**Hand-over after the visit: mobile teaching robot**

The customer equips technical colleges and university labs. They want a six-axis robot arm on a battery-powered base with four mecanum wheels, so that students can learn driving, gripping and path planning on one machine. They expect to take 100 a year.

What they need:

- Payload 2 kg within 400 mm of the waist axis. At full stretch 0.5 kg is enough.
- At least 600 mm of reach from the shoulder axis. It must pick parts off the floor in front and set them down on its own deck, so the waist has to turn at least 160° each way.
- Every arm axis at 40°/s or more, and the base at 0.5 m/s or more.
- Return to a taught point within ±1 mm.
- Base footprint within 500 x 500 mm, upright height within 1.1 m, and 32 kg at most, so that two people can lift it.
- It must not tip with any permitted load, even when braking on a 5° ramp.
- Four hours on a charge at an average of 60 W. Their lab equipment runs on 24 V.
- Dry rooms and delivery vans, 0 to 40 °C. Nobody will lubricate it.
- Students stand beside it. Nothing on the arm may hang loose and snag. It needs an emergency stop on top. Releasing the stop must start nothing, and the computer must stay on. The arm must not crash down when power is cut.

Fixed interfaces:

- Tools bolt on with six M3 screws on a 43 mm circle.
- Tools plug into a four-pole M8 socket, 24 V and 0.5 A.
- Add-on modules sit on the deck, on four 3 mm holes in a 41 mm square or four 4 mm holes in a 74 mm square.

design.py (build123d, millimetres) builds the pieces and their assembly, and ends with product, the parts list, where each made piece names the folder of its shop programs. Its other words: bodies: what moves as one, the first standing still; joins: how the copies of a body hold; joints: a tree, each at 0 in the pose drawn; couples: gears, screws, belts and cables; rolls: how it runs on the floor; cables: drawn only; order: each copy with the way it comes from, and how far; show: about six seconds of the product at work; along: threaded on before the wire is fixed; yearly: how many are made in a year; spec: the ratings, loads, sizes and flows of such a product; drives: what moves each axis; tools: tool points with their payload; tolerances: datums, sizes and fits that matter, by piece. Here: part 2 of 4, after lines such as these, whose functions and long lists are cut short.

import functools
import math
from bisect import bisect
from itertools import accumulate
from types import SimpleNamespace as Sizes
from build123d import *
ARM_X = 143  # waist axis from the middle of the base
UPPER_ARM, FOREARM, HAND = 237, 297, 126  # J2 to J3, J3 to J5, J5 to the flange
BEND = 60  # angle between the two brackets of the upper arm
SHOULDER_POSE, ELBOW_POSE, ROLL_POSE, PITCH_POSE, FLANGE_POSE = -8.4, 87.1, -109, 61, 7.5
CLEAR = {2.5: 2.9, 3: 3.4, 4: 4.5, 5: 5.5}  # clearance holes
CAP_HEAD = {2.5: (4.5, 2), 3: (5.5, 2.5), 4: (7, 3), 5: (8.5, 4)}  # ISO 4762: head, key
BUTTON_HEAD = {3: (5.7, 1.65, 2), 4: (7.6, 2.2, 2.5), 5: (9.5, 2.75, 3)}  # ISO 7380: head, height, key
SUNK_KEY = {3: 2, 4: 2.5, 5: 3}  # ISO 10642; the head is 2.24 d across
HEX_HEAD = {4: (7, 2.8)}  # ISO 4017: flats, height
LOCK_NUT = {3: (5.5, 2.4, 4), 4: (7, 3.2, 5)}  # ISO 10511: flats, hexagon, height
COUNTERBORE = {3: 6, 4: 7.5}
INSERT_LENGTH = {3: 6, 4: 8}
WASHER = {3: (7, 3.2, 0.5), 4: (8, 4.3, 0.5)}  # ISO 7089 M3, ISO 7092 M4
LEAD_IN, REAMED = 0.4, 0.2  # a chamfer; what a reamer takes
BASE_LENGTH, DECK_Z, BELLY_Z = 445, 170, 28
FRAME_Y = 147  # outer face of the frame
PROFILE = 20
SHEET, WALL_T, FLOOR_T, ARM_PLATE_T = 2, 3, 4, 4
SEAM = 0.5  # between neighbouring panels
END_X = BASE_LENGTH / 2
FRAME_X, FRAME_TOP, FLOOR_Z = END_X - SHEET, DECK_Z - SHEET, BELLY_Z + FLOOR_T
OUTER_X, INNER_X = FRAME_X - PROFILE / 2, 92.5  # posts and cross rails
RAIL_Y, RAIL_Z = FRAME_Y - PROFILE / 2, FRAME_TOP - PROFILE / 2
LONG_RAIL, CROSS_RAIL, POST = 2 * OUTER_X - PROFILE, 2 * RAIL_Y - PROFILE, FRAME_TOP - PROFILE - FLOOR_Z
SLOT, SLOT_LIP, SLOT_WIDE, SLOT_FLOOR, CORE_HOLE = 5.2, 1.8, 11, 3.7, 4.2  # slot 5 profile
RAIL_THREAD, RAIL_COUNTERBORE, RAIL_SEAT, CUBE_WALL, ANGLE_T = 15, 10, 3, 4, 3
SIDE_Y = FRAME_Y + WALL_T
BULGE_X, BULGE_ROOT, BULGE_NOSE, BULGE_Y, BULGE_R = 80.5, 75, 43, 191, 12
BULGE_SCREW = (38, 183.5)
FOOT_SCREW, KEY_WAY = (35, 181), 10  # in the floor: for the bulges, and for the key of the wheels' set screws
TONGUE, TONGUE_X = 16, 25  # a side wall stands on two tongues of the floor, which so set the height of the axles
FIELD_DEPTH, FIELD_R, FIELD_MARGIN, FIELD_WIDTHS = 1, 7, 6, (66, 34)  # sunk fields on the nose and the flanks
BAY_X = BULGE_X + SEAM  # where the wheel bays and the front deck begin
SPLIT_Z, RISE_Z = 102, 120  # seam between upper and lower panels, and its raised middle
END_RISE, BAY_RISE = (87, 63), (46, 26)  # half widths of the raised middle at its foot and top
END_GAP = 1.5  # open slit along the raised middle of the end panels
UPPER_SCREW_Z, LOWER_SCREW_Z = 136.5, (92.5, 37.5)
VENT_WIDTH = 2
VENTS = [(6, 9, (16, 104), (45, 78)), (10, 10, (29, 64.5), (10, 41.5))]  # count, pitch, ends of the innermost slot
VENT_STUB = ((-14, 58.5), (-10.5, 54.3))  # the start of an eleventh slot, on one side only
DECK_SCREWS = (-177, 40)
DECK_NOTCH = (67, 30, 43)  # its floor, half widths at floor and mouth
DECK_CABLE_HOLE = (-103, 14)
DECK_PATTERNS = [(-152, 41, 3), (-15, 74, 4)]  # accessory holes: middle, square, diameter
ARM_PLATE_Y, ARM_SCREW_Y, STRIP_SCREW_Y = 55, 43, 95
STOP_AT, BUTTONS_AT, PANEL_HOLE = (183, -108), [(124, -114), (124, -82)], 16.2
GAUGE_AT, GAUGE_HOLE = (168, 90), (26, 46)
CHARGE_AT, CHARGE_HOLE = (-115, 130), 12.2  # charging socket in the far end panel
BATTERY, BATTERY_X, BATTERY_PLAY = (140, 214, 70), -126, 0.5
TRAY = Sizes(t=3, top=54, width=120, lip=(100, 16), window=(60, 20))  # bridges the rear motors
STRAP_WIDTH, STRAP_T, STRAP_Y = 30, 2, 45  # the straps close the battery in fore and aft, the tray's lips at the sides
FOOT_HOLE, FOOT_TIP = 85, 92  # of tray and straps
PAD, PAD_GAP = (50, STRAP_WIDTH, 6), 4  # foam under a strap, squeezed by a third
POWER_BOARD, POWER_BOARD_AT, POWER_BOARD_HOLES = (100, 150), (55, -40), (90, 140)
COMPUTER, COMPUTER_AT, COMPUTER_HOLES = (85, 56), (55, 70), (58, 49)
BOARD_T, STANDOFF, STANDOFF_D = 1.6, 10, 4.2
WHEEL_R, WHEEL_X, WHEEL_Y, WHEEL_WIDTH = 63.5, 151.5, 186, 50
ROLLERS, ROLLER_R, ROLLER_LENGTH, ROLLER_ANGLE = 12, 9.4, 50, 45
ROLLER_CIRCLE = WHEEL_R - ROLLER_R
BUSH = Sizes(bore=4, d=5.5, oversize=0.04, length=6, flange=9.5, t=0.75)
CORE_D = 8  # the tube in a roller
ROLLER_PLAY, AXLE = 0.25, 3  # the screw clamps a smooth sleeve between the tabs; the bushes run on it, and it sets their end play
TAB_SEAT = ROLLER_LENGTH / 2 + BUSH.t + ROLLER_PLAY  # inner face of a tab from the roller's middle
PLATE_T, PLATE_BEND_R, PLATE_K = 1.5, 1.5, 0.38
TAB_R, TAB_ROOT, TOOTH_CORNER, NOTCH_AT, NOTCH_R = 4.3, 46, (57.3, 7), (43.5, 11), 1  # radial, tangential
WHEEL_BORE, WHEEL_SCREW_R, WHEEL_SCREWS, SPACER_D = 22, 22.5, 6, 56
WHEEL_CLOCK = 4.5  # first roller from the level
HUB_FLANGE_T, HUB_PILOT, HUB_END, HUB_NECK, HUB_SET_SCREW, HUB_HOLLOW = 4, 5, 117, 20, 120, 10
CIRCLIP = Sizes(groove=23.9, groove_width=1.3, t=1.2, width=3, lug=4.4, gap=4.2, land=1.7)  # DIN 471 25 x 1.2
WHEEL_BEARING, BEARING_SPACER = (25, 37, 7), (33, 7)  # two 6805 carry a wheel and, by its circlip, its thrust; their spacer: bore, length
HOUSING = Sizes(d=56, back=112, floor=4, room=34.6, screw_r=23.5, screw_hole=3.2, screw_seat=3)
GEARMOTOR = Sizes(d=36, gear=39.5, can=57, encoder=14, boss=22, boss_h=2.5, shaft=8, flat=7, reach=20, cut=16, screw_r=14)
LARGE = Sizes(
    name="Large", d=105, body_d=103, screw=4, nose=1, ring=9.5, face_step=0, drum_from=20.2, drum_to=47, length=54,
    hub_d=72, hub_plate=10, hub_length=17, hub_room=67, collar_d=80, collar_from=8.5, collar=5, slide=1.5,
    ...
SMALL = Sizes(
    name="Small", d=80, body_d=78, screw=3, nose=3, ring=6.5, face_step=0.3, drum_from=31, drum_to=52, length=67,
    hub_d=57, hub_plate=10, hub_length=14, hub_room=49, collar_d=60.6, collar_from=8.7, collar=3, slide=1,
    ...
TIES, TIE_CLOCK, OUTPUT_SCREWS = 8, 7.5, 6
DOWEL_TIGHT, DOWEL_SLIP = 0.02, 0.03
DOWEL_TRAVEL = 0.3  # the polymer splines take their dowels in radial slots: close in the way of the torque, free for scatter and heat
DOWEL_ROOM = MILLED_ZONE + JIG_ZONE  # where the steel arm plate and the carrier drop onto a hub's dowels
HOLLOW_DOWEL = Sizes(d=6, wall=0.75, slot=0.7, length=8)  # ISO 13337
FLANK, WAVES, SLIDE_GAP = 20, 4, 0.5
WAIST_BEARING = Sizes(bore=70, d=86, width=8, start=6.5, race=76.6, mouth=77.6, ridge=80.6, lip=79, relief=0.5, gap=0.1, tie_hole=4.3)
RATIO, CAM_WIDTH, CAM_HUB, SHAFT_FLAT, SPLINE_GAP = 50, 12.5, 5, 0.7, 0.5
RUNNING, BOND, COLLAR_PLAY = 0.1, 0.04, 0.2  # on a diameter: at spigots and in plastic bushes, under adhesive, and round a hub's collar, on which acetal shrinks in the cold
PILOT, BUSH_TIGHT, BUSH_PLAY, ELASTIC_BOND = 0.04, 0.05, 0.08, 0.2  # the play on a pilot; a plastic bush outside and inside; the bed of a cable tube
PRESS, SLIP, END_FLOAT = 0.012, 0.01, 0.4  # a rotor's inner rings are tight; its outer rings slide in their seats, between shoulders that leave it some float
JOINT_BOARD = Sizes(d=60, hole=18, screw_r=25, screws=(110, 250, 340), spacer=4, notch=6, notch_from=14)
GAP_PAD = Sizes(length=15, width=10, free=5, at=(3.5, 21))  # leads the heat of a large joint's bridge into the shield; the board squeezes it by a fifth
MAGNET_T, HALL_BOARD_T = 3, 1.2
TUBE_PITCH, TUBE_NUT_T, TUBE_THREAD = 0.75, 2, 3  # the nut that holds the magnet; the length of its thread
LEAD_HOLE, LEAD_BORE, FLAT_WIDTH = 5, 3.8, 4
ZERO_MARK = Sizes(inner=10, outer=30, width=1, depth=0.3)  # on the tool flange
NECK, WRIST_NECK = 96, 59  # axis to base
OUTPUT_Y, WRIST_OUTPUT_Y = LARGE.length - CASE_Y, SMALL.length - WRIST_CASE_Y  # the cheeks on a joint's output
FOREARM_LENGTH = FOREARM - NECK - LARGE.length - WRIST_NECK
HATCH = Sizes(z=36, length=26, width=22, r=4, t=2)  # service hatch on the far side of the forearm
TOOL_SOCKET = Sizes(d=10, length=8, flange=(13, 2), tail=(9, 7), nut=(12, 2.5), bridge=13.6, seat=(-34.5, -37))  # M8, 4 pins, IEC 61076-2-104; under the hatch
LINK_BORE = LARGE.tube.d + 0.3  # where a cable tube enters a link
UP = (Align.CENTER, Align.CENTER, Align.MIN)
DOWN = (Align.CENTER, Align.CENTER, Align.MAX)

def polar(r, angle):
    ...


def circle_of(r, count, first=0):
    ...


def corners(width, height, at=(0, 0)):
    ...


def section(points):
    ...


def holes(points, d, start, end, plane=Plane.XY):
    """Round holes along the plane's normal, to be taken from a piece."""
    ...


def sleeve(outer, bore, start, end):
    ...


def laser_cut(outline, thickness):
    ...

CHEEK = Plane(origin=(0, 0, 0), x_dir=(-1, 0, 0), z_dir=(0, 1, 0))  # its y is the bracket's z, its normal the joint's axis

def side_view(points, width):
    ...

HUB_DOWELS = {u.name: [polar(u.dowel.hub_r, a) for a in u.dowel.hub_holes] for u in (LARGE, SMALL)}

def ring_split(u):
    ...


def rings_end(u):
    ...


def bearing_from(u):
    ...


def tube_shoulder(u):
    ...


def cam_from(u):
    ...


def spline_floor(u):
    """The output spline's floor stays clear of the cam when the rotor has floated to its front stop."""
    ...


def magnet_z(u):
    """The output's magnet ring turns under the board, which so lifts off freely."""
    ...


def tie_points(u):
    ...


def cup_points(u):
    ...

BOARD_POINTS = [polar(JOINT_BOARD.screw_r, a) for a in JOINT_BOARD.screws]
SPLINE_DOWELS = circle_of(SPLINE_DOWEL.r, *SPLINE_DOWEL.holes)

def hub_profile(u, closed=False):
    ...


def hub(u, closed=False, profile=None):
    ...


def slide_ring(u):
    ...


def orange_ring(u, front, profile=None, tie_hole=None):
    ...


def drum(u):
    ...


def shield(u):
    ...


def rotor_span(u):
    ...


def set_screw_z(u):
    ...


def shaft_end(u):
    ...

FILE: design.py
def shaft_profile(u):
    journal, (rotor_from, rotor_to), end, (bush, bush_length) = u.bearing[0] + PRESS, rotor_span(u), shaft_end(u), u.tube.bush
    return [(u.shaft_bore, bearing_from(u), LEAD_IN), (journal, bearing_from(u), LEAD_IN), (journal, u.hub_plate), (u.cam_seat, u.hub_plate, 0.3), (u.cam_seat, u.spline_to),
            (u.rotor_stop, u.spline_to), (u.rotor_stop, rotor_from), (u.rotor_bore - BOND, rotor_from), (u.rotor_bore - BOND, rotor_to), (u.cam_seat, rotor_to),
            (u.cam_seat, u.floor_from), (journal, u.floor_from), (journal, end, LEAD_IN), (bush, end, 0.3), (bush, end - bush_length), (u.shaft_bore, end - bush_length)]


def shaft(u):
    with BuildPart() as part:
        revolve(section(shaft_profile(u)), Axis.Z)
        with Locations((u.cam_seat / 2 - SHAFT_FLAT, 0, set_screw_z(u))):
            Box(5, 20, FLAT_WIDTH, align=(Align.MIN, Align.CENTER, Align.CENTER), mode=Mode.SUBTRACT)  # for the set screw
    return part.part


def tube_end(u):
    return magnet_z(u) + MAGNET_T + TUBE_NUT_T + 0.6


def tube_profile(u):
    """It stands on a shoulder in the hub and runs in a bush in the shaft; a nut holds the magnet on its other shoulder."""
    t, foot, seat = u.tube, tube_shoulder(u), magnet_z(u)
    journal, journal_from = t.d - RUNNING, seat - t.journal  # turned under size, since the bush closes when it is pressed in and swells in damp air
    return [(t.bore, t.start, 0.3), (t.end, t.start, 0.3), (t.end, foot), (t.d, foot), (t.d, journal_from), (journal, journal_from), (journal, seat, 0.3),
            (t.end, seat), (t.end, tube_end(u), 0.4), (t.bore, tube_end(u), 0.3)]


def tube(u):
    with BuildPart() as part:
        revolve(section(tube_profile(u)), Axis.Z)
    return part.part


def dowel_slots(points, d, start, end):
    """Short slots that point at the axis, to be taken from a spline."""
    with BuildPart() as slots:
        with BuildSketch(Plane.XY.offset(start)):
            for x, y in points:
                with Locations((x, y)):
                    SlotCenterToCenter(DOWEL_TRAVEL, d + DOWEL_SLIP, rotation=math.degrees(math.atan2(y, x)))
        extrude(amount=end - start)
    return slots.solids()


def circular_spline(u):
    """The fixed spline of the ring set. One lip centres it in the rear ring, another keeps the flexspline in."""
    # Its 102 teeth, and the 100 of flexspline and output spline, are drawn as smooth faces
    bore, relief, face, lip, back = u.pitch_d + 0.2, u.hub_room + 1, rings_end(u), u.hub_d + 0.6 - PILOT, u.drum_flange[0] - RUNNING
    outer, teeth_from = u.spline_d if u.spline_d > u.drum_bore else u.spline_d - RUNNING, u.spline_to - (CAM_WIDTH - SPLINE_GAP) / 2
    with BuildPart() as ring:
        revolve(section([(relief, face - 1.5), (lip, face - 1.5, 0.3), (lip, face), (outer, face, 0.3), (outer, u.spline_to, 0.3), (back, u.spline_to), (back, u.spline_to + 1),
                         (u.pitch_d - u.flex_wall, u.spline_to + 1), (u.pitch_d - u.flex_wall, u.spline_to), (bore, u.spline_to), (bore, teeth_from, 0.3), (relief, teeth_from)]), Axis.Z)
        add(holes(tie_points(u), CLEAR[u.screw], face, u.spline_to), mode=Mode.SUBTRACT)
        if u is LARGE:
            add(dowel_slots(SPLINE_DOWELS, u.dowel.d, face, u.spline_to), mode=Mode.SUBTRACT)
    return ring.part


def output_spline(u):
    """The rigid spline that turns with the flexspline; the room in the hub centres it."""
    bore, outer, floor, teeth_to = u.pitch_d + 0.2, u.hub_room - PILOT, spline_floor(u), cam_from(u) + (CAM_WIDTH - SPLINE_GAP) / 2
    with BuildPart() as ring:
        revolve(section([(u.cup_bore, u.hub_plate), (outer, u.hub_plate, 0.5), (outer, teeth_to), (bore, teeth_to, 0.3), (bore, floor), (u.cup_bore, floor)]), Axis.Z)
        add(holes(cup_points(u), u.screw, u.hub_plate, floor), mode=Mode.SUBTRACT)
        if u is LARGE:
            add(dowel_slots(HUB_DOWELS[u.name], u.dowel.d, u.hub_plate, floor), mode=Mode.SUBTRACT)
    return ring.part


def flexspline(u):
    """A plain toothed ring, which bends in its plane alone."""
    return sleeve(u.pitch_d, u.pitch_d - 2 * u.flex_wall, spline_floor(u) + 0.2, u.spline_to - 0.2)


def wave_generator(u):
    """The cam and its rollers."""
    # It is drawn round, without its ovality of a tooth's height
    outer, face = u.pitch_d - 2 * u.flex_wall - 0.2, cam_from(u)
    with BuildPart() as cam:
        revolve(section([(u.cam_seat, face - CAM_HUB), (u.cam_hub, face - CAM_HUB), (u.cam_hub, face), (outer, face, LEAD_IN), (outer, u.spline_to), (outer - 3, u.spline_to),
                         (outer - 3, face + 2), (outer - 12, face + 2), (outer - 12, u.spline_to), (u.cam_seat, u.spline_to)]), Axis.Z)
        with Locations((0, 0, face + 1)):
            with PolarLocations(outer / 2 - 3.75, 13):
                Cylinder(2, CAM_WIDTH - 2, align=UP)  # rolling elements
        add(holes([(0, set_screw_z(u))], 3, 0, u.cam_hub, Plane.YZ), mode=Mode.SUBTRACT)
    return cam.part


def stator(u):
    with BuildPart() as part:
        add(sleeve(u.stator_d, u.gap_d, u.stack_from, u.stack_from + u.stack))
        with BuildSketch(Plane.XY.offset(u.stack_from - u.coil_end)):
            with PolarLocations((u.stator_d + u.gap_d) / 4 - 0.5, u.slots):
                Rectangle((u.stator_d - u.gap_d) / 2 - 3.4, math.pi * u.gap_d / u.slots - 1)  # coils
        extrude(amount=u.stack + 2 * u.coil_end)
        with BuildSketch(Plane.XY.offset(u.stack_from + u.stack + u.coil_end)):  # the half ring that carries the Hall sensors
            Circle(u.stator_d / 2 - 2)
            Circle(u.gap_d / 2 + 0.4, mode=Mode.SUBTRACT)
            Rectangle(u.stator_d, u.stator_d, align=(Align.MAX, Align.CENTER), mode=Mode.SUBTRACT)
        extrude(amount=HALL_BOARD_T)
    return part.part


def rotor(u):
    start, end = rotor_span(u)
    with BuildPart() as part:
        add(sleeve(u.gap_d - 2 * u.air, u.rotor_bore, start, end))
        with Locations((0, 0, start)):
            with PolarLocations(u.gap_d / 2, u.poles):
                Box(4, 0.6, end - start, align=UP, mode=Mode.SUBTRACT)  # between the magnets
    return part.part


def make_joint_board():
    b = JOINT_BOARD
    with BuildSketch() as outline:
        Circle(b.d / 2)
        Circle(b.hole / 2, mode=Mode.SUBTRACT)
        with Locations((b.notch_from + b.d / 2, 0)):
            SlotOverall(b.d, b.notch, mode=Mode.SUBTRACT)  # for the motor's leads
        with Locations(BOARD_POINTS):
            Circle(1.6, mode=Mode.SUBTRACT)
    return laser_cut(outline.sketch, BOARD_T)


def make_gap_pad():
    """As it lies squeezed between shield and board."""
    with BuildPart() as pad:
        Box(GAP_PAD.length, GAP_PAD.width, JOINT_BOARD.spacer, align=UP)
    return pad.part


def make_tool_flange():
    with BuildPart() as flange:
        add(hub(SMALL, closed=True))
        with BuildSketch():
            with Locations((-(ZERO_MARK.inner + ZERO_MARK.outer) / 2, 0)):
                SlotCenterToCenter(ZERO_MARK.outer - ZERO_MARK.inner, ZERO_MARK.width)
        extrude(amount=ZERO_MARK.depth, mode=Mode.SUBTRACT)
    return flange.part


def make_large_hub():
    return hub(LARGE)


def make_large_slide_ring():
    return slide_ring(LARGE)


def make_large_front_ring():
    return orange_ring(LARGE, front=True)


def make_large_rear_ring():
    return orange_ring(LARGE, front=False)


def waist_ring_profile(front):
    """Takes half of the roller ring, and touches its outer ring alone; z = 0 is the face where the two would meet."""
    u, b = LARGE, WAIST_BEARING
    seat, bore, face = b.d + SLIP, u.hub_d + 0.6, 0 if front else b.gap
    depth = ring_split(u) - b.start if front else b.start + b.width - ring_split(u)
    return [(seat, face), (u.d, face, 0.3), (u.d, u.ring, 0.5), (bore, u.ring, LEAD_IN), (bore, depth + b.relief), (b.lip, depth + b.relief), (b.lip, depth), (seat, depth)]


def make_waist_hub():
    """A large hub with a shoulder and a seat for the roller ring in place of the collar."""
    u, b, profile = LARGE, WAIST_BEARING, hub_profile(LARGE)
    return hub(u, profile=[profile[0], (u.hub_d, b.start), (b.bore - BOND, b.start), (b.bore - BOND, u.hub_length, LEAD_IN), *profile[6:]])


def make_waist_front_ring():
    return orange_ring(LARGE, True, waist_ring_profile(True), WAIST_BEARING.tie_hole)


def make_waist_rear_ring():
    return orange_ring(LARGE, False, waist_ring_profile(False), WAIST_BEARING.tie_hole)


def waist_bearing_inner():
    """The crossed rollers are drawn as a ridge on the inner ring."""
    b = WAIST_BEARING
    middle, half = b.width / 2, (b.ridge - b.race) / 2
    with BuildPart() as ring:
        revolve(section([(b.bore, 0, 0.3), (b.race, 0), (b.race, middle - half), (b.ridge - 0.4, middle - 0.2), (b.ridge - 0.4, middle + 0.2), (b.race, middle + half),
                         (b.race, b.width), (b.bore, b.width, 0.3)]), Axis.Z)
    return ring.part


def waist_bearing_outer():
    b = WAIST_BEARING
    middle, half = b.width / 2, (b.ridge - b.mouth) / 2
    with BuildPart() as ring:
        revolve(section([(b.mouth, 0), (b.d, 0, 0.3), (b.d, b.width, 0.3), (b.mouth, b.width), (b.mouth, middle + half), (b.ridge, middle), (b.mouth, middle - half)]), Axis.Z)
    return ring.part


def make_large_drum():
    return drum(LARGE)


def make_large_shield():
    return shield(LARGE)


def make_large_shaft():
    return shaft(LARGE)


def make_large_tube():
    return tube(LARGE)


def make_small_hub():
    return hub(SMALL)


def make_small_slide_ring():
    return slide_ring(SMALL)


def make_small_front_ring():
    return orange_ring(SMALL, front=True)


def make_small_rear_ring():
    return orange_ring(SMALL, front=False)


def make_small_drum():
    return drum(SMALL)


def make_small_shield():
    return shield(SMALL)


def make_small_shaft():
    return shaft(SMALL)


def make_small_tube():
    return tube(SMALL)


# ---------------------------------------------------------------- frame
def profile_outline():
    """The corners of the 20 x 20 profile with its four slots."""
    half, lip = PROFILE / 2, PROFILE / 2 - SLOT_LIP
    flank = [(SLOT / 2, half), (SLOT / 2, lip), (SLOT_WIDE / 2, lip), (SLOT_WIDE / 2, lip - 1.6), (SLOT_WIDE / 2 - (lip - 1.6 - SLOT_FLOOR), SLOT_FLOOR)]
    side = [(half - 1, half), *flank, *[(-x, y) for x, y in flank[::-1]], (1 - half, half)]
    return [(x * c - y * s, x * s + y * c) for c, s in ((1, 0), (0, 1), (-1, 0), (0, -1)) for x, y in side]


def rail(length):
    """Along z about its middle, tapped M5 at both ends."""
    with BuildPart() as part:
        with BuildSketch(Plane.XY.offset(-length / 2)):
            Polygon(*profile_outline(), align=None)
            Circle(CORE_HOLE / 2, mode=Mode.SUBTRACT)
        extrude(amount=length)
        for end in (-1, 1):
            add(holes([(0, 0)], 5, end * length / 2, end * (length / 2 - RAIL_THREAD)), mode=Mode.SUBTRACT)
    return part.part


def make_post():
    return rail(POST)


def make_cross_rail():
    return rail(CROSS_RAIL)


def make_long_rail():
    posts = [(0, -INNER_X), (0, INNER_X)]
    with BuildPart() as part:
        add(rail(LONG_RAIL))
        add(holes(posts, CLEAR[5], -PROFILE, PROFILE, CHEEK), mode=Mode.SUBTRACT)
        add(holes(posts, RAIL_COUNTERBORE, RAIL_SEAT, PROFILE, CHEEK), mode=Mode.SUBTRACT)
    return part.part


CUBE_SEATS = [Rot(*turn) * Pos(0, 0, CUBE_WALL - PROFILE / 2) for turn in ((0, 0, 0), (0, 90, 0), (-90, 0, 0))]


def make_corner_cube():
    with BuildPart() as cube:
        Box(PROFILE, PROFILE, PROFILE)
        with Locations(CUBE_SEATS):
            Cylinder(5.75, PROFILE, align=UP, mode=Mode.SUBTRACT)
            Cone(2.5, 5.6, 3.1, align=DOWN, mode=Mode.SUBTRACT)
            Cylinder(CLEAR[5] / 2, CUBE_WALL, align=DOWN, mode=Mode.SUBTRACT)
    return cube.part


def make_angle_bracket():
    with BuildPart() as angle:
        with BuildSketch(Plane.XY.offset(-9)):
            Polygon((0, 0), (PROFILE, 0), (PROFILE, ANGLE_T), (ANGLE_T, ANGLE_T), (ANGLE_T, PROFILE), (0, PROFILE), align=None)
        extrude(amount=18)
        add(holes([(12, 0)], CLEAR[5], 0, ANGLE_T, Plane.YZ) + holes([(12, 0)], CLEAR[5], -ANGLE_T, 0, Plane.XZ), mode=Mode.SUBTRACT)
    return angle.part


def make_slot_nut():
    with BuildPart() as nut:
        with BuildSketch(Plane.YZ.offset(-4)):
            Polygon((-4, 0), (-4, -2.4), (-2.7, -3.7), (2.7, -3.7), (4, -2.4), (4, 0), (2.4, 0), (2.4, 0.8), (-2.4, 0.8), (-2.4, 0), align=None)
        extrude(amount=11.5)
        Cylinder(2.5, 10, mode=Mode.SUBTRACT)
        with Locations((5.9, 0, SLOT_LIP + SLOT_FLOOR + 1 - PROFILE / 2)):
            Sphere(1)  # sprung against the floor of the slot, it keeps the nut in its place
    return nut.part


# ---------------------------------------------------------------- panels
def plan(inset=0):
    """The body seen from above, over its side walls and bulges."""
    quarter = [(END_X, SIDE_Y), (BULGE_ROOT, SIDE_Y), (BULGE_NOSE, BULGE_Y)]
    half = quarter + [(-x, y) for x, y in quarter[::-1]]
    with BuildSketch() as outline:
        Polygon(*half, *[(-x, -y) for x, y in half], align=None)
        fillet(outline.vertices().filter_by_position(Axis.X, -BULGE_NOSE, BULGE_NOSE), BULGE_R)
        fillet([v for v in outline.vertices() if abs(abs(v.X) - BULGE_ROOT) < 0.01], BULGE_R / 2)
        if inset:
            offset(amount=-inset)
    return outline.sketch


BULGE_POINTS = corners(2 * BULGE_SCREW[0], 2 * BULGE_SCREW[1])
FOOT_POINTS = corners(2 * FOOT_SCREW[0], 2 * FOOT_SCREW[1])
POST_POINTS = corners(2 * OUTER_X, 2 * RAIL_Y) + corners(2 * INNER_X, 2 * RAIL_Y)
DECK_POINTS = [(x, side * RAIL_Y) for side in (-1, 1) for x in DECK_SCREWS]
STRAP_HALF, STRAP_TOP = BATTERY[0] / 2 + BATTERY_PLAY, TRAY.top - TRAY.t + BATTERY[2] + PAD_GAP  # inside; it stands on the tray's feet
STRAP_HOLES, TRAY_HOLES = [(-FOOT_HOLE, 0), (FOOT_HOLE, 0)], corners(2 * FOOT_HOLE, 2 * STRAP_Y)
STRAP_POINTS = corners(2 * FOOT_HOLE, 2 * STRAP_Y, (BATTERY_X, 0))
STANDOFF_POINTS = corners(*POWER_BOARD_HOLES, POWER_BOARD_AT) + corners(*COMPUTER_HOLES, COMPUTER_AT)


def round_holes(points, d):
    with BuildSketch() as sketch:
        with Locations(points):
            Circle(d / 2)
    return sketch.sketch


def floor_outline():
    with BuildSketch() as outline:
        add(plan(WALL_T + 0.3))
        Rectangle(2 * FRAME_X, 2 * BULGE_Y, mode=Mode.INTERSECT)
        with Locations([(x + side * TONGUE_X, 0) for x in (-WHEEL_X, WHEEL_X) for side in (-1, 1)]):
            Rectangle(TONGUE - 0.4, 2 * SIDE_Y - 0.6)
        for points, d in ((POST_POINTS, CLEAR[5]), (FOOT_POINTS, CLEAR[4]), (STANDOFF_POINTS, STANDOFF_D), (corners(2 * WHEEL_X, 2 * HUB_SET_SCREW), KEY_WAY)):
            add(round_holes(points, d), mode=Mode.SUBTRACT)
    return outline.sketch


def make_floor():
    with BuildPart() as floor:
        extrude(floor_outline(), FLOOR_T, dir=(0, 0, 1))
        add(holes(STRAP_POINTS, 4, 0, FLOOR_T), mode=Mode.SUBTRACT)  # tapped
    return floor.part


def make_deck():
    floor, narrow, wide = DECK_NOTCH
    with BuildSketch() as outline:
        add(plan())
        Rectangle(2 * BULGE_X, 2 * BULGE_Y, mode=Mode.INTERSECT)
        Rectangle(END_X, 2 * FRAME_Y, align=(Align.MAX, Align.CENTER))
        Polygon((floor, -narrow), (BULGE_X, -wide), (BULGE_X, wide), (floor, narrow), align=None, mode=Mode.SUBTRACT)
        for points, d in ((DECK_POINTS, CLEAR[5]), (BULGE_POINTS, CLEAR[4]), ([(DECK_CABLE_HOLE[0], 0)], DECK_CABLE_HOLE[1]), *((corners(s, s, (x, 0)), d) for x, s, d in DECK_PATTERNS)):
            add(round_holes(points, d), mode=Mode.SUBTRACT)
    return laser_cut(outline.sketch, SHEET)


def front_deck(y0, y1, screw_ys):
    with BuildSketch() as outline:
        with Locations(((BAY_X + END_X) / 2, (y0 + y1) / 2)):
            RectangleRounded(END_X - BAY_X, abs(y1 - y0), 0.8)
        add(round_holes([(x, y) for x in (INNER_X, OUTER_X) for y in screw_ys], CLEAR[5]), mode=Mode.SUBTRACT)
    return outline.sketch


def make_button_strip():
    with BuildSketch() as outline:
        add(front_deck(-FRAME_Y, -ARM_PLATE_Y - SEAM, [-STRIP_SCREW_Y]))
        add(round_holes([STOP_AT, *BUTTONS_AT], PANEL_HOLE), mode=Mode.SUBTRACT)
    return laser_cut(outline.sketch, SHEET)


def make_gauge_strip():
    with BuildSketch() as outline:
        add(front_deck(ARM_PLATE_Y + SEAM, FRAME_Y, [STRIP_SCREW_Y]))
        with Locations(GAUGE_AT):
            Rectangle(*GAUGE_HOLE, mode=Mode.SUBTRACT)
    return laser_cut(outline.sketch, SHEET)


WAIST_DOWELS = [(ARM_X + x, y) for x, y in HUB_DOWELS["Large"]]


def arm_plate_outline():
    with BuildSketch() as outline:
        add(front_deck(-ARM_PLATE_Y, ARM_PLATE_Y, [-ARM_SCREW_Y, ARM_SCREW_Y]))
        with Locations((ARM_X, 0)):
            Circle(LINK_BORE / 2, mode=Mode.SUBTRACT)
            with PolarLocations(LARGE.output_r, OUTPUT_SCREWS):
                Circle(CLEAR[4] / 2, mode=Mode.SUBTRACT)
    return outline.sketch


def make_arm_plate():
    with BuildPart() as plate:
        extrude(arm_plate_outline(), ARM_PLATE_T, dir=(0, 0, 1))
        add(holes(WAIST_DOWELS, LARGE.dowel.d + DOWEL_ROOM, 0, ARM_PLATE_T), mode=Mode.SUBTRACT)  # reamed
    return plate.part


def panel(half, edge, rise, gap, screws):
    """A wall from the height edge to the seam, whose middle is raised; y is the height above the floor."""
    foot, top = rise
    seam = [(half, SPLIT_Z), (foot + gap, SPLIT_Z), (top + gap / 2, RISE_Z + gap)]
    corners_ = [(half, edge), *seam, *[(-x, y) for x, y in seam[::-1]], (-half, edge)]
    with BuildSketch() as outline:
        Polygon(*(corners_ if edge < SPLIT_Z else corners_[::-1]), align=None)
        fillet([v for v in outline.vertices() if abs(v.X) < half - 1], 8)
        add(round_holes(screws, CLEAR[5]), mode=Mode.SUBTRACT)
    return outline.sketch


BAY_HALF, BAY_SCREW = WHEEL_X - BAY_X, OUTER_X - WHEEL_X
HOUSING_POINTS = circle_of(HOUSING.screw_r, 4, 45)
END_UPPER_SCREWS = [(-RAIL_Y, UPPER_SCREW_Z), (RAIL_Y, UPPER_SCREW_Z), (0, RAIL_Z)]
END_LOWER_SCREWS = [(s * RAIL_Y, z) for s in (-1, 1) for z in LOWER_SCREW_Z]


def make_yellow_cover():
    return laser_cut(panel(BAY_HALF, DECK_Z, BAY_RISE, SEAM, [(s * BAY_SCREW, UPPER_SCREW_Z) for s in (-1, 1)]), WALL_T)


def side_wall_outline():
    with BuildSketch() as outline:
        add(panel(BAY_HALF, BELLY_Z, BAY_RISE, 0, [(s * BAY_SCREW, z) for s in (-1, 1) for z in LOWER_SCREW_Z]))
        add(round_holes([(0, WHEEL_R)], HOUSING.room), mode=Mode.SUBTRACT)
        with Locations((-TONGUE_X, BELLY_Z), (TONGUE_X, BELLY_Z)):
            Rectangle(TONGUE, 2 * FLOOR_T, mode=Mode.SUBTRACT)
    return outline.sketch


def make_side_wall():
    with BuildPart() as wall:
        extrude(side_wall_outline(), WALL_T, dir=(0, 0, 1))
        add(holes([(x, WHEEL_R + y) for x, y in HOUSING_POINTS], 3, 0, WALL_T), mode=Mode.SUBTRACT)  # tapped
    return wall.part


def make_vent_panel():
    with BuildSketch() as outline:
        add(panel(FRAME_Y, BELLY_Z, END_RISE, 0, END_LOWER_SCREWS))
        for count, pitch, a, b in VENTS:
            for side in (-1, 1):
                for k in range(count):
                    middle, end = ((a[0] + b[0]) / 2 + k * pitch, (a[1] + b[1]) / 2), (a[0] + k * pitch, a[1])
                    SlotCenterPoint((side * middle[0], middle[1]), (side * end[0], end[1]), VENT_WIDTH, mode=Mode.SUBTRACT)
        SlotArc(Edge.make_line(*VENT_STUB), VENT_WIDTH, mode=Mode.SUBTRACT)
    return laser_cut(outline.sketch, SHEET)


def make_front_panel():
    return laser_cut(panel(FRAME_Y, FRAME_TOP, END_RISE, END_GAP, END_UPPER_SCREWS), SHEET)


def make_rear_panel():
    with BuildSketch() as outline:
        add(panel(FRAME_Y, FRAME_TOP, END_RISE, END_GAP, END_UPPER_SCREWS))
        add(round_holes([CHARGE_AT], CHARGE_HOLE), mode=Mode.SUBTRACT)
    return laser_cut(outline.sketch, SHEET)


def make_side_panel():
    """The bulge between the wheels, standing on z = 0."""
    height = FRAME_TOP - BELLY_Z
    feet, bosses = ([p for p in points if p[1] > 0] for points in (FOOT_POINTS, BULGE_POINTS))
    flank = Vector(BULGE_Y - SIDE_Y, BULGE_ROOT - BULGE_NOSE).normalized()
    faces = [((0, BULGE_Y), (0, 1), FIELD_WIDTHS[0]), *(((s * (BULGE_ROOT + BULGE_NOSE) / 2, (SIDE_Y + BULGE_Y) / 2), (s * flank.X, flank.Y), FIELD_WIDTHS[1]) for s in (-1, 1))]
    with BuildPart() as bulge:
        with BuildSketch():
            add(plan())
            add(plan(WALL_T), mode=Mode.SUBTRACT)
            Rectangle(2 * BULGE_X, BULGE_Y, align=(Align.CENTER, Align.MIN), mode=Mode.INTERSECT)
        extrude(amount=height)
        add(holes(feet, 15.5, FLOOR_T, FLOOR_T + 14) + holes(bosses, 11, height - 14, height))
        add(holes(feet, 5, FLOOR_T, FLOOR_T + 10) + holes(bosses, 5, height - 10, height), mode=Mode.SUBTRACT)
        for at, normal, width in faces:
            with BuildSketch(Plane((*at, height / 2), x_dir=(0, 0, 1), z_dir=(*normal, 0))):
                RectangleRounded(height - 2 * FIELD_MARGIN, width, FIELD_R)
            extrude(amount=-FIELD_DEPTH, mode=Mode.SUBTRACT)
    return bulge.part


def hat(half, top, t):
    """The section of a strip that is bent to a hat, with the inside sizes half and top."""
    side = [(FOOT_TIP, 0), (FOOT_TIP, t), (half + t, t), (half + t, top + t)]
    with BuildSketch() as outline:
        Polygon(*side, *[(-x, z) for x, z in side[::-1]], (-half, 0), (-half, top), (half, top), (half, 0), align=None)
        for heights, r in (((t, top), t), ((0, top + t), 2 * t)):
            fillet([v for v in outline.vertices() if min(abs(v.Y - z) for z in heights) < 0.01 and min(abs(abs(v.X) - x) for x in (half, half + t)) < 0.01], r)
    return outline.sketch


def make_battery_strap():
    with BuildPart() as strap:
        extrude(Plane.XZ * hat(STRAP_HALF, STRAP_TOP, STRAP_T), STRAP_WIDTH / 2, both=True)
        add(holes(STRAP_HOLES, CLEAR[4], 0, STRAP_T), mode=Mode.SUBTRACT)
    return strap.part


TRAY_HALF, TRAY_LIP = BATTERY[0] / 2 - TRAY.t, BATTERY[1] / 2 + BATTERY_PLAY  # inside the legs, and inside the lips


def make_battery_tray():
    """A hat over the rear motors, whose leads leave by its windows; a wing with an upturned lip reaches out to each side."""
    t, (lip_length, lip_height) = TRAY.t, TRAY.lip
    with BuildPart() as tray:
        extrude(Plane.XZ * hat(TRAY_HALF, TRAY.top - t, t), TRAY.width / 2, both=True)
        with BuildSketch(Plane.YZ) as wings:
            side = [(TRAY_LIP + t, TRAY.top - t), (TRAY_LIP + t, TRAY.top + lip_height), (TRAY_LIP, TRAY.top + lip_height), (TRAY_LIP, TRAY.top)]
            Polygon(*side, *[(-y, z) for y, z in side[::-1]], align=None)
            for z, r in ((TRAY.top, t), (TRAY.top - t, 2 * t)):
                fillet([v for v in wings.vertices() if abs(v.Y - z) < 0.01], r)
        extrude(amount=lip_length / 2, both=True)
        with BuildSketch(Plane.YZ):
            with Locations((0, TRAY.top / 2)):
                SlotOverall(*TRAY.window)
        extrude(amount=FOOT_TIP, both=True, mode=Mode.SUBTRACT)
        add(holes(TRAY_HOLES, CLEAR[4], 0, t), mode=Mode.SUBTRACT)
    return tray.part


def make_power_board():
    with BuildSketch() as outline:
        Rectangle(*POWER_BOARD)
        add(round_holes(corners(*POWER_BOARD_HOLES), 3.2), mode=Mode.SUBTRACT)
    return laser_cut(outline.sketch, BOARD_T)


# ---------------------------------------------------------------- wheels
WHEEL_POINTS = circle_of(WHEEL_SCREW_R, WHEEL_SCREWS, 180 / WHEEL_SCREWS)
PLATE_Z = WHEEL_WIDTH / 2 - PLATE_T  # inner face of a plate from the wheel's middle
TAB_BEND = (TAB_SEAT - PLATE_BEND_R) * math.sqrt(2) - (PLATE_Z - PLATE_BEND_R)  # where a tab leaves the plate, along the rim
TAB_REACH = (PLATE_Z - PLATE_BEND_R - TAB_BEND) / math.sqrt(2)  # from the end of the bend to the axle
TAB_EDGE = ROLLER_CIRCLE + TAB_R


def plate_disc(hand):
    """The flat part of a wheel plate: twelve saw teeth, each with a notch under its tab."""
    tooth = [TOOTH_CORNER, (TAB_EDGE, TAB_BEND), (TAB_ROOT, TAB_BEND), (NOTCH_AT[0] + NOTCH_R, NOTCH_AT[1] - 2), (NOTCH_AT[0] - NOTCH_R, NOTCH_AT[1] - 2)]
    rim = [Vector(x, hand * y).rotate(Axis.Z, hand * 360 * k / ROLLERS) for k in range(ROLLERS) for x, y in tooth]
    with BuildSketch() as disc:
        Polygon(*rim[::hand], align=None)
        fillet([v for v in disc.vertices() if math.hypot(v.X, v.Y) < TAB_ROOT], NOTCH_R * 0.8)
        Circle(WHEEL_BORE / 2, mode=Mode.SUBTRACT)
        add(round_holes(WHEEL_POINTS, CLEAR[4]), mode=Mode.SUBTRACT)
    return disc.sketch


def tab_outline(hand):
    """A tab beyond its bend, which ends on y = 0."""
    with BuildSketch() as tab:
        with BuildLine():
            reach = hand * TAB_REACH
            tip = ThreePointArc((TAB_EDGE, reach), (ROLLER_CIRCLE, reach + hand * TAB_R), Vector(ROLLER_CIRCLE, reach) + Vector(polar(TAB_R, hand * 150)))
            Polyline(tip @ 1, (TAB_ROOT, 0), (TAB_EDGE, 0), tip @ 0)
        make_face()
        add(round_holes([(ROLLER_CIRCLE, reach)], AXLE + 0.2), mode=Mode.SUBTRACT)
    return tab.sketch


def wheel_plate(hand):
    bend_axis = Axis((0, hand * TAB_BEND, PLATE_Z - PLATE_BEND_R), (-hand, 0, 0))
    root = Face(Wire.make_polygon([(x, hand * TAB_BEND, z) for x, z in ((TAB_ROOT, PLATE_Z), (TAB_EDGE, PLATE_Z), (TAB_EDGE, PLATE_Z + PLATE_T), (TAB_ROOT, PLATE_Z + PLATE_T))]))
    with BuildPart(mode=Mode.PRIVATE) as tab:
        revolve(root, bend_axis, ROLLER_ANGLE)
        add((Pos(0, hand * TAB_BEND, PLATE_Z) * laser_cut(tab_outline(hand), PLATE_T)).rotate(bend_axis, ROLLER_ANGLE))
    with BuildPart() as plate:
        extrude(Pos(0, 0, PLATE_Z) * plate_disc(hand), PLATE_T, dir=(0, 0, 1))
        with PolarLocations(0, ROLLERS):
            add(tab.part)
    return plate.part


def make_left_wheel_plate():
    return wheel_plate(1)


def make_right_wheel_plate():
    return wheel_plate(-1)


def make_roller():
    """A barrel whose sides lie on the wheel's circle."""
    half, end_r = ROLLER_LENGTH / 2, WHEEL_R - math.hypot(ROLLER_CIRCLE, ROLLER_LENGTH / 2 * math.sin(math.radians(ROLLER_ANGLE)))
    with BuildPart() as roller:
        with BuildSketch(Plane.XZ):
            with BuildLine():
                ThreePointArc((end_r, -half), (ROLLER_R, 0), (end_r, half))
                Polyline((end_r, half), (CORE_D / 2, half), (CORE_D / 2, -half), (end_r, -half))
            make_face()
        revolve(axis=Axis.Z)
    return roller.part


CORE_PROFILE = [(BUSH.d, -ROLLER_LENGTH / 2), (CORE_D, -ROLLER_LENGTH / 2), (CORE_D, ROLLER_LENGTH / 2), (BUSH.d, ROLLER_LENGTH / 2)]


def make_roller_core():
    """Keeps the tread from sagging onto the axle, and seats the bushes."""
    with BuildPart() as core:
        revolve(section(CORE_PROFILE), Axis.Z)
    return core.part


SLEEVE_D = BUSH.bore - RUNNING  # the bushes close when they are pressed in and swell in damp air
SLEEVE_PROFILE = [(AXLE + 0.2, -TAB_SEAT), (SLEEVE_D, -TAB_SEAT), (SLEEVE_D, TAB_SEAT), (AXLE + 0.2, TAB_SEAT)]


def make_roller_sleeve():
    with BuildPart() as tube:
        revolve(section(SLEEVE_PROFILE), Axis.Z)
    return tube.part

def make_roller_bush():
    d = BUSH.d + BUSH.oversize
    with BuildPart() as bush:
        revolve(section([(BUSH.bore + 0.06, BUSH.t), (BUSH.flange, BUSH.t), (BUSH.flange, 0), (d, 0), (d, BUSH.t - BUSH.length, 0.3), (BUSH.bore + 0.06, BUSH.t - BUSH.length)]), Axis.Z)
    return bush.part


SPACER_PROFILE = [(WHEEL_BORE, -PLATE_Z, LEAD_IN), (SPACER_D, -PLATE_Z, LEAD_IN), (SPACER_D, PLATE_Z, LEAD_IN), (WHEEL_BORE, PLATE_Z, LEAD_IN)]


def make_wheel_spacer():
    with BuildPart() as spacer:
        revolve(section(SPACER_PROFILE), Axis.Z)
        add(holes(WHEEL_POINTS, CLEAR[4], -PLATE_Z, PLATE_Z), mode=Mode.SUBTRACT)
    return spacer.part


HUB_SEAT = WHEEL_Y - WHEEL_WIDTH / 2  # the hub's face, from the middle of the base
HUB_JOURNAL_TO = FRAME_Y - HUB_SEAT
BEARING_STACK = 2 * WHEEL_BEARING[2] + BEARING_SPACER[1]
HUB_BORE_TO = HOUSING.back + GEARMOTOR.reach + 2 - HUB_SEAT
HUB_GROOVE_TO = HUB_JOURNAL_TO - BEARING_STACK
HUB_JOURNAL_FROM = HUB_GROOVE_TO - CIRCLIP.groove_width - CIRCLIP.land
HUB_STEP, HUB_STEP_TO = 2 * WHEEL_SCREW_R - HEX_HEAD[4][0] - 0.2, -HUB_FLANGE_T - 3  # keeps the heads of the wheel's bolts from turning
WHEEL_HUB_PROFILE = [
    (HUB_HOLLOW, HUB_PILOT), (WHEEL_BORE - 0.3, HUB_PILOT, 0.8), (WHEEL_BORE - 0.3, 0), (SPACER_D, 0, LEAD_IN), (SPACER_D, -HUB_FLANGE_T, LEAD_IN), (HUB_STEP, -HUB_FLANGE_T),
    (HUB_STEP, HUB_STEP_TO, LEAD_IN), (WHEEL_BEARING[0] + 3, HUB_STEP_TO), (WHEEL_BEARING[0] + 3, HUB_JOURNAL_TO), (WHEEL_BEARING[0] + PRESS, HUB_JOURNAL_TO),
    (WHEEL_BEARING[0] + PRESS, HUB_JOURNAL_FROM, LEAD_IN), (HUB_NECK, HUB_JOURNAL_FROM), (HUB_NECK, HUB_END - HUB_SEAT, LEAD_IN),
    (2 * GEARMOTOR.flat - GEARMOTOR.shaft, HUB_END - HUB_SEAT), (2 * GEARMOTOR.flat - GEARMOTOR.shaft, HUB_BORE_TO), (HUB_HOLLOW, HUB_BORE_TO),
]
HOUSING_LENGTH = FRAME_Y - HOUSING.back
HOUSING_PROFILE = [
    (GEARMOTOR.boss + 0.1, 0, LEAD_IN), (HOUSING.d, 0, LEAD_IN), (HOUSING.d, HOUSING_LENGTH, LEAD_IN), (WHEEL_BEARING[1] + SLIP, HOUSING_LENGTH, LEAD_IN),
    (WHEEL_BEARING[1] + SLIP, HOUSING_LENGTH - BEARING_STACK), (HOUSING.room, HOUSING_LENGTH - BEARING_STACK), (HOUSING.room, HOUSING.floor), (GEARMOTOR.boss + 0.1, HOUSING.floor),
]
GEARMOTOR_POINTS = circle_of(GEARMOTOR.screw_r, 4, 45)
KEY_HOLE, WHEEL_BOLT_HOLE = 7, 4.2
BEARING_SPACER_PROFILE = [(BEARING_SPACER[0], 0), (WHEEL_BEARING[1] - RUNNING, 0, 0.3), (WHEEL_BEARING[1] - RUNNING, BEARING_SPACER[1]), (BEARING_SPACER[0], BEARING_SPACER[1])]


def shaft_hole():
    """The motor's shaft with its flat, and some play."""
    with BuildSketch() as hole:
        Circle((GEARMOTOR.shaft + PILOT) / 2)
        with Locations((0, GEARMOTOR.flat - (GEARMOTOR.shaft - PILOT) / 2)):
            Rectangle(GEARMOTOR.shaft, GEARMOTOR.shaft, align=(Align.CENTER, Align.MIN), mode=Mode.SUBTRACT)
    return hole.sketch


def make_wheel_hub():
    """The flat in its broached bore takes the torque; the set screw only takes up the play."""
    with BuildPart() as part:
        revolve(section(WHEEL_HUB_PROFILE), Axis.Z)
        add(sleeve(WHEEL_BEARING[1], CIRCLIP.groove, HUB_GROOVE_TO - CIRCLIP.groove_width, HUB_GROOVE_TO), mode=Mode.SUBTRACT)
        extrude(Plane.XY.offset(HUB_BORE_TO) * shaft_hole(), HUB_END - HUB_SEAT - HUB_BORE_TO, mode=Mode.SUBTRACT)
        add(holes(WHEEL_POINTS, WHEEL_BOLT_HOLE, -HUB_FLANGE_T, 0), mode=Mode.SUBTRACT)
        add(holes([(0, HUB_SET_SCREW - HUB_SEAT)], 4, 0, HUB_NECK, CHEEK), mode=Mode.SUBTRACT)
    return part.part


def make_bearing_spacer():
    with BuildPart() as spacer:
        revolve(section(BEARING_SPACER_PROFILE), Axis.Z)
    return spacer.part


def make_bearing_housing():
    """The side wall shuts the bearings in."""
    with BuildPart() as housing:
        revolve(section(HOUSING_PROFILE), Axis.Z)
        add(holes(GEARMOTOR_POINTS, CLEAR[3], 0, HOUSING.floor), mode=Mode.SUBTRACT)
        add(holes(HOUSING_POINTS, HOUSING.screw_hole, 0, HOUSING_LENGTH), mode=Mode.SUBTRACT)
        add(holes(HOUSING_POINTS, COUNTERBORE[3], 0, HOUSING.screw_seat), mode=Mode.SUBTRACT)
        add(holes([(0, HUB_SET_SCREW - HOUSING.back)], KEY_HOLE, 0, HOUSING.d, CHEEK), mode=Mode.SUBTRACT)  # for the key of the set screw
    return housing.part


# ---------------------------------------------------------------- bought parts
def screw(outline, key, top):
    with BuildPart() as part:
        revolve(outline, Axis.Z)
        with BuildSketch(Plane.XY.offset(top)):
            RegularPolygon(key / 2, 6, major_radius=False)
        extrude(amount=-0.55 * key, mode=Mode.SUBTRACT)
    return part.part


def shank(d, length):
    return [(0, -length), (d, -length, 0.12 * d)]


@functools.cache
def cap_screw(d, length):
    head, key = CAP_HEAD[d]
    return screw(section([*shank(d, length), (d, 0), (head, 0), (head, d, 0.1 * d), (0, d)]), key, d)


@functools.cache
def button_screw(d, length):
    head, high, key = BUTTON_HEAD[d]
    return screw(section([*shank(d, length), (d, 0), (head, 0), (head, 0.15 * high), (0.9 * head, 0.42 * high), (0.7 * head, 0.75 * high), (0.42 * head, high), (0, high)]), key, high)


@functools.cache
def sunk_screw(d, length):
    return screw(section([*shank(d, length), (d, -0.62 * d), (2.24 * d, 0), (0, 0)]), SUNK_KEY[d], 0)


@functools.cache
def set_screw(d, length):
    return screw(section([*shank(d, length), (d, 0), (0, 0)]), d / 2, 0)


def hex_bolt(d, length):
    flats, high = HEX_HEAD[d]
    with BuildPart() as bolt:
        revolve(section([*shank(d, length), (d, 0), (0, 0)]), Axis.Z)
        with BuildSketch():
            RegularPolygon(flats / 2, 6, major_radius=False)
        extrude(amount=high)
    return bolt.part


def lock_nut(d):
    flats, hexagon, high = LOCK_NUT[d]
    with BuildPart() as nut:
        with BuildSketch():
            RegularPolygon(flats / 2, 6, major_radius=False)
        extrude(amount=hexagon)
        Cylinder(0.475 * flats, high, align=UP)
        chamfer(nut.edges().group_by(Axis.Z)[-1], 0.4)
        Hole(d / 2)
    return nut.part


def insert(d):
    return sleeve(d + 1, d, -INSERT_LENGTH[d], 0)


def inner_ring(size):
    bore, outer, width = size
    return sleeve(bore + 0.32 * (outer - bore), bore, 0, width)


def outer_ring(size):
    bore, outer, width = size
    return sleeve(outer, bore + 0.32 * (outer - bore) + 0.5, 0, width)


def dowel(d, length):
    with BuildPart() as pin:
        revolve(section([(0, 0), (d, 0, d / 10), (d, length, d / 10), (0, length)]), Axis.Z)
    return pin.part


def hollow_dowel():
    p = HOLLOW_DOWEL
    bore = p.d - 2 * p.wall
    with BuildPart() as pin:
        revolve(section([(bore, -p.length / 2), (p.d, -p.length / 2, 0.3), (p.d, p.length / 2, 0.3), (bore, p.length / 2)]), Axis.Z)
        Box(p.d, p.slot, p.length, align=(Align.MIN, Align.CENTER, Align.CENTER), mode=Mode.SUBTRACT)
    return pin.part


def washer(d):
    outer, bore, t = WASHER[d]
    return sleeve(outer, bore, 0, t)


def wave_spring(s):
    """As it sits, squeezed from its free height."""
    rise = (s.fitted - s.t) / 2
    rims = [Edge.make_spline([Vector(*polar(d / 2, a), rise * (1 + math.cos(math.radians(WAVES * a)))) for a in range(0, 360, 5)], periodic=True) for d in (s.bore, s.d)]
    with BuildPart() as spring:
        add(Solid.extrude(Face.make_surface_from_curves(*rims), (0, 0, s.t)))
    return spring.part


def tube_bush(u):
    d, length, bore = u.tube.bush[0] + BUSH_TIGHT, u.tube.bush[1], u.tube.d + BUSH_PLAY
    with BuildPart() as bush:
        revolve(section([(bore, 0), (d, 0), (d, -length, 0.3), (bore, -length, 0.2)]), Axis.Z)
    return bush.part


def circlip():
    c = CIRCLIP
    with BuildPart() as ring:
        with BuildSketch():
            with Locations((0, 0.2 * c.width)):
                Circle(c.groove / 2 + 0.8 * c.width)
            with Locations((0, -0.3 * c.groove)):
                Rectangle(c.gap + 2 * c.lug, c.groove, align=(Align.CENTER, Align.MAX))
            Circle(c.groove / 2 + c.lug, mode=Mode.INTERSECT)
            Circle(c.groove / 2, mode=Mode.SUBTRACT)
            Rectangle(c.gap, c.groove, align=(Align.CENTER, Align.MAX), mode=Mode.SUBTRACT)
            with Locations([polar((c.groove + c.lug) / 2, 270 + side * 17) for side in (-1, 1)]):
                Circle(1, mode=Mode.SUBTRACT)  # for the pliers
        extrude(amount=-c.t)
    return ring.part


def make_tool_socket():
    """Its flange bears on z = 0, from behind."""
    s = TOOL_SOCKET
    (flange, flange_t), (tail, tail_length) = s.flange, s.tail
    with BuildPart() as socket:
        revolve(section([(0, -flange_t - tail_length), (tail, -flange_t - tail_length), (tail, -flange_t), (flange, -flange_t), (flange, 0), (s.d, 0), (s.d, s.length, 0.4),
                         (8, s.length), (8, 1), (5.4, 1), (5.4, s.length - 0.5), (0, s.length - 0.5)]), Axis.Z)
        add(holes([(-1.1, 1.3), (1.1, 1.3), (-1.7, -0.8), (1.7, -0.8)], 1, 1, s.length), mode=Mode.SUBTRACT)
    return socket.part


def lead_bush(u):
    """Lines the hole for the motor leads over the whole thickness of the shield."""
    bore, length = LEAD_BORE, u.floor_to - u.floor_from
    with BuildPart() as bush:
        revolve(section([(bore, 0.5), (LEAD_HOLE + 1, 0.5), (LEAD_HOLE + 1, 0), (LEAD_HOLE + 0.04, 0), (LEAD_HOLE + 0.04, -length, 0.3), (bore, -length)]), Axis.Z)
    return bush.part


def make_gear_motor():
    m = GEARMOTOR
    with BuildPart() as motor:
        revolve(section([(m.shaft + 0.2, m.boss_h), (m.boss, m.boss_h), (m.boss, 0), (m.d, 0, 0.4), (m.d, -m.gear, 0.4), (m.d - 1, -m.gear), (m.d - 1, -m.gear - m.can, 1),
                         (m.d - 4, -m.gear - m.can), (m.d - 4, -m.gear - m.can - m.encoder, 1), (0, -m.gear - m.can - m.encoder), (0, -7), (m.shaft + 0.2, -7)]), Axis.Z)
        add(holes(GEARMOTOR_POINTS, 3, -7, 0), mode=Mode.SUBTRACT)
        with Locations((0, m.d / 2 - 4, -m.gear - m.can - m.encoder / 2)):
            Box(15, 10, 5)  # six-way socket
    return motor.part


def make_gear_motor_shaft():
    m = GEARMOTOR
    with BuildPart() as part:
        revolve(section([(0, -7), (m.shaft, -7), (m.shaft, m.reach, 0.4), (0, m.reach)]), Axis.Z)
        with Locations((0, m.flat, m.reach)):
            Box(m.shaft, m.shaft, m.cut, align=DOWN, mode=Mode.SUBTRACT)
    return part.part


def make_battery():
    with BuildPart() as pack:
        Box(*BATTERY, align=UP)
        fillet(pack.edges(), 4)
    return pack.part


def make_battery_pad():
    with BuildPart() as pad:
        Box(*PAD, align=DOWN)
    return pad.part


def make_computer():
    with BuildPart() as computer:
        with BuildSketch():
            RectangleRounded(*COMPUTER, 3)
            add(round_holes(corners(*COMPUTER_HOLES), 3.2), mode=Mode.SUBTRACT)
        extrude(amount=BOARD_T)
        for at, size in (((-5, 0), (20, 20, 9)), ((33, 9), (19, 15, 15)), ((33, -9), (19, 15, 13)), ((0, -24.5), (50, 5, 8.5))):  # cooled processor, USB, Ethernet, pin header
            with Locations((*at, BOARD_T)):
                Box(*size, align=UP)
    return computer.part


STOP_TRAVEL, STOP_DISH = 3, Sizes(r=40, depth=0.9)


def make_stop_body():
    """The stop button with its yellow disc; the panel's face is z = 0."""
    with BuildPart() as body:
        revolve(section([(0, -36), (15, -36), (15, -11), (16, -11), (16, 0), (42, 0), (42, 1.5, 0.4), (18, 1.5), (18, 10), (0, 10)]), Axis.Z)
    return body.part


def make_stop_head():
    low = 1.5 + STOP_TRAVEL
    with BuildPart() as head:
        revolve(section([(18.2, low), (26, low), (28, 13), (28, 19), (0, 19), (0, 10 + STOP_TRAVEL + 1), (18.2, 10 + STOP_TRAVEL + 1)]), Axis.Z)
        fillet(head.edges().group_by(Axis.Z)[-1], 4.5)
        with Locations((0, 0, 19 + STOP_DISH.r - STOP_DISH.depth)):
            Sphere(STOP_DISH.r, mode=Mode.SUBTRACT)
    return head.part


def make_push_button():
    with BuildPart() as button:
        revolve(section([(0, -28), (14, -28), (14, -15), (16, -15), (16, 0), (20, 0), (20, 0.6), (17, 1.8), (13, 1.8), (13, 1), (12.4, 1), (12.4, 1.8), (0, 1.8)]), Axis.Z)
    return button.part


def panel_nut(d, flats, high):
    with BuildPart() as nut:
        with BuildSketch():
            RegularPolygon(flats / 2, 6, major_radius=False)
            Circle(d / 2, mode=Mode.SUBTRACT)
        extrude(amount=-high)
    return nut.part


def make_charge_socket():
    with BuildPart() as socket:
        revolve(section([(0, -14), (12, -14), (12, 0), (13.8, 0), (13.8, 2, 0.5), (6.3, 2), (6.3, -8), (2.45, -8), (2.45, 1, 0.5), (0, 1)]), Axis.Z)
    return socket.part


def make_gauge():
    """A battery gauge whose two catches snap behind the panel."""
    w, length = GAUGE_HOLE[0] - 0.3, GAUGE_HOLE[1] - 0.3
    with BuildPart() as gauge:
        Box(w, length, 16, align=DOWN)
        Box(w + 6, length + 6, 1, align=UP)
        with Locations((0, 0, 1)):
            Box(w - 4, length - 6, 2.5, align=DOWN, mode=Mode.SUBTRACT)  # window
        for side in (-1, 1):
            add(side_view([(side * (length / 2 - 1), -SHEET), (side * (length / 2 + 0.65), -SHEET), (side * (length / 2 - 1), -SHEET - 9)], 8))
    return gauge.part


# ---------------------------------------------------------------- where things stand
FLIP = Rot(180, 0, 0)
ARM_PLATE_Z = FRAME_TOP + ARM_PLATE_T
SHOULDER = Pos(ARM_X, 0, ARM_PLATE_Z + LARGE.length + NECK)
CHORD = SHOULDER * Rot(0, SHOULDER_POSE, 0)
ARM_FOOT = CHORD * Rot(0, -BEND / 2, 0) * FLIP
ARM_BEND = CHORD * Pos(-UPPER_ARM / 2 * math.tan(math.radians(BEND / 2)), 0, UPPER_ARM / 2)
ARM_TOP = CHORD * Pos(0, 0, UPPER_ARM) * Rot(0, BEND / 2, 0)
ELBOW = CHORD * Pos(0, 0, UPPER_ARM) * Rot(0, ELBOW_POSE, 0) * FLIP
FORE = ELBOW * FLIP * Pos(0, 0, NECK + LARGE.length) * Rot(0, 0, ROLL_POSE)
WRIST = FORE * Pos(0, 0, FOREARM_LENGTH + WRIST_NECK)
CARRIER = WRIST * Rot(0, PITCH_POSE, 0) * FLIP
FLANGE = CARRIER * Pos(0, 0, -HAND)


def in_cheek(bracket, y):
    """A joint whose housing is screwed to this bracket's cheek, with its sockets facing the duct."""
    return bracket * Pos(0, -y, 0) * Rot(-90, 0, 0) * Rot(0, 0, 90)


def under_dome(bracket):
    return bracket * Pos(0, 0, -NECK - LARGE.length) * Rot(0, 0, 120)


def on_cheek(bracket, y):
    return bracket * Pos(0, y, 0) * Rot(90, 0, 0)


# case and out: the places of the housing and of the output; on and to: the bodies that they belong to
JOINTS = [
    Sizes(name="waist", u=LARGE, n=1, case=under_dome(SHOULDER), out=under_dome(SHOULDER), on="shoulder link", to="base"),
    Sizes(name="shoulder", u=LARGE, n=2, case=in_cheek(SHOULDER, OUTPUT_Y), out=on_cheek(ARM_FOOT, OUTPUT_Y), on="shoulder link", to="upper arm"),
    Sizes(name="elbow", u=LARGE, n=3, case=in_cheek(ARM_TOP, OUTPUT_Y), out=on_cheek(ELBOW, OUTPUT_Y), on="upper arm", to="elbow link"),
    Sizes(name="forearm roll", u=LARGE, n=4, case=under_dome(ELBOW), out=FORE * FLIP, on="elbow link", to="forearm"),
    Sizes(name="wrist pitch", u=SMALL, n=1, case=in_cheek(WRIST, WRIST_OUTPUT_Y), out=on_cheek(CARRIER, WRIST_OUTPUT_Y), on="forearm", to="hand"),
    Sizes(name="flange roll", u=SMALL, n=2, case=FLANGE * Rot(0, 0, 90), out=FLANGE * Rot(0, 0, FLANGE_POSE), on="hand", to="flange"),
]
BIG, LITTLE = JOINTS[:4], JOINTS[4:]
LARGE_BRACKETS = [SHOULDER, ARM_FOOT, ARM_TOP, ELBOW]
TO_CHEEK = Location(CHEEK)
SIDES = [Rot(0, 0, 0), Rot(0, 0, 180)]  # near and far side, or arm end and far end
BAYS = [side * Pos(x, 0, 0) * Rot(90, 0, 0) for side in SIDES for x in (-WHEEL_X, WHEEL_X)]  # y up, z outward
ENDS = [side * Location(Plane.YZ.offset(FRAME_X)) for side in SIDES]
HANDS = [1, -1, 1, -1]  # like wheels stand diagonally opposite
AXLES = [bay * Pos(0, WHEEL_R, 0) for bay in BAYS]
SPINDLES = [axle * Rot(0, 0, hand * WHEEL_CLOCK) for axle, hand in zip(AXLES, HANDS)]
GEARMOTORS = [axle * Rot(0, 0, -90 * hand) * Pos(0, 0, HOUSING.back) for axle, hand in zip(AXLES, HANDS)]  # their sockets face the middle of the base
DOWNWARD = Rot(0, 0, 180)  # flats, set screws and key holes face the floor
WHEELS = [spindle * Pos(0, 0, WHEEL_Y) for spindle in SPINDLES]
ROLLER_PLACES = [wheel * Rot(0, 0, 360 * k / ROLLERS) * Pos(ROLLER_CIRCLE, 0, 0) * Rot(-hand * ROLLER_ANGLE, 0, 0) for wheel, hand in zip(WHEELS, HANDS) for k in range(ROLLERS)]
WHEEL_BEARINGS = [axle * Pos(0, 0, FRAME_Y - depth) for axle in AXLES for depth in (BEARING_STACK, WHEEL_BEARING[2])]
CUBES = [Pos(x, y, RAIL_Z) * Rot(0, 0, turn) for (x, y), turn in zip(POST_POINTS[:4], (180, 90, 270, 0))]
ANGLES = [Pos(INNER_X - PROFILE / 2, side * CROSS_RAIL / 2, RAIL_Z) * Rot(0, 0, turn) for side, turn in ((-1, 90), (1, 180))]


def spots(place, points, z, turn=Rot(0, 0, 0)):
    return [place * Pos(x, y, z) * turn for x, y in points]


def ring_of(joints, side, points, z, turn=Rot(0, 0, 0)):
    return [spot for j in joints for spot in spots(getattr(j, side), points, z, turn)]


# Where screws go into slot nuts: on the profile's face, z outward, x along the slot
GROUND, ALONG = Pos(0, 0, 0), Rot(0, 0, 90)
COVER_SLOTS = [s for bay in BAYS for s in spots(bay, [(-BAY_SCREW, UPPER_SCREW_Z), (BAY_SCREW, UPPER_SCREW_Z)], FRAME_Y, ALONG)]
WALL_SLOTS = [s for bay in BAYS for s in spots(bay, [(x, z) for x in (-BAY_SCREW, BAY_SCREW) for z in LOWER_SCREW_Z], FRAME_Y, ALONG)]
END_SLOTS = [s for end in ENDS for s in spots(end, [(y, z) for y in (-RAIL_Y, RAIL_Y) for z in (UPPER_SCREW_Z, *LOWER_SCREW_Z)], 0, ALONG)]
END_TOP_SLOTS = [end * Pos(0, RAIL_Z, 0) for end in ENDS]
DECK_SLOTS = spots(GROUND, DECK_POINTS, FRAME_TOP)
STRIP_SLOTS = spots(GROUND, corners(OUTER_X - INNER_X, 2 * STRIP_SCREW_Y, (WHEEL_X, 0)), FRAME_TOP, ALONG)
ARM_SLOTS = spots(GROUND, corners(OUTER_X - INNER_X, 2 * ARM_SCREW_Y, (WHEEL_X, 0)), FRAME_TOP, ALONG)
ANGLE_SLOTS = [angle * leg for angle in ANGLES for leg in (Pos(12, 0, 0) * Rot(-90, 0, 0), Pos(0, 12, 0) * Rot(0, 90, 0) * ALONG)]
POST_SLOTS = COVER_SLOTS + WALL_SLOTS + END_SLOTS
RAIL_SLOTS = END_TOP_SLOTS + DECK_SLOTS + STRIP_SLOTS + ARM_SLOTS + ANGLE_SLOTS
BOARDS_Z = BELLY_Z + STANDOFF
TRAY_PLACE = Pos(BATTERY_X, 0, FLOOR_Z)
STRAPS = spots(TRAY_PLACE, [(0, -STRAP_Y), (0, STRAP_Y)], TRAY.t)
TOOL_PLACE = FORE * Pos(TOOL_SOCKET.seat[0], 0, HATCH.z) * Rot(0, -90, 0) * ALONG  # z out of the hatch


def placed(places, piece):
    return [place * piece for place in places]


if __name__ == "__main__":
    assembly = Compound(children=[
        Pos(0, 0, BELLY_Z) * make_floor(),  # Floor-1
        *placed(spots(GROUND, STANDOFF_POINTS, BELLY_Z), sleeve(STANDOFF_D, 3, 0, STANDOFF)),  # Standoff
        *placed(spots(GROUND, POST_POINTS, FLOOR_Z + POST / 2), make_post()),  # Post
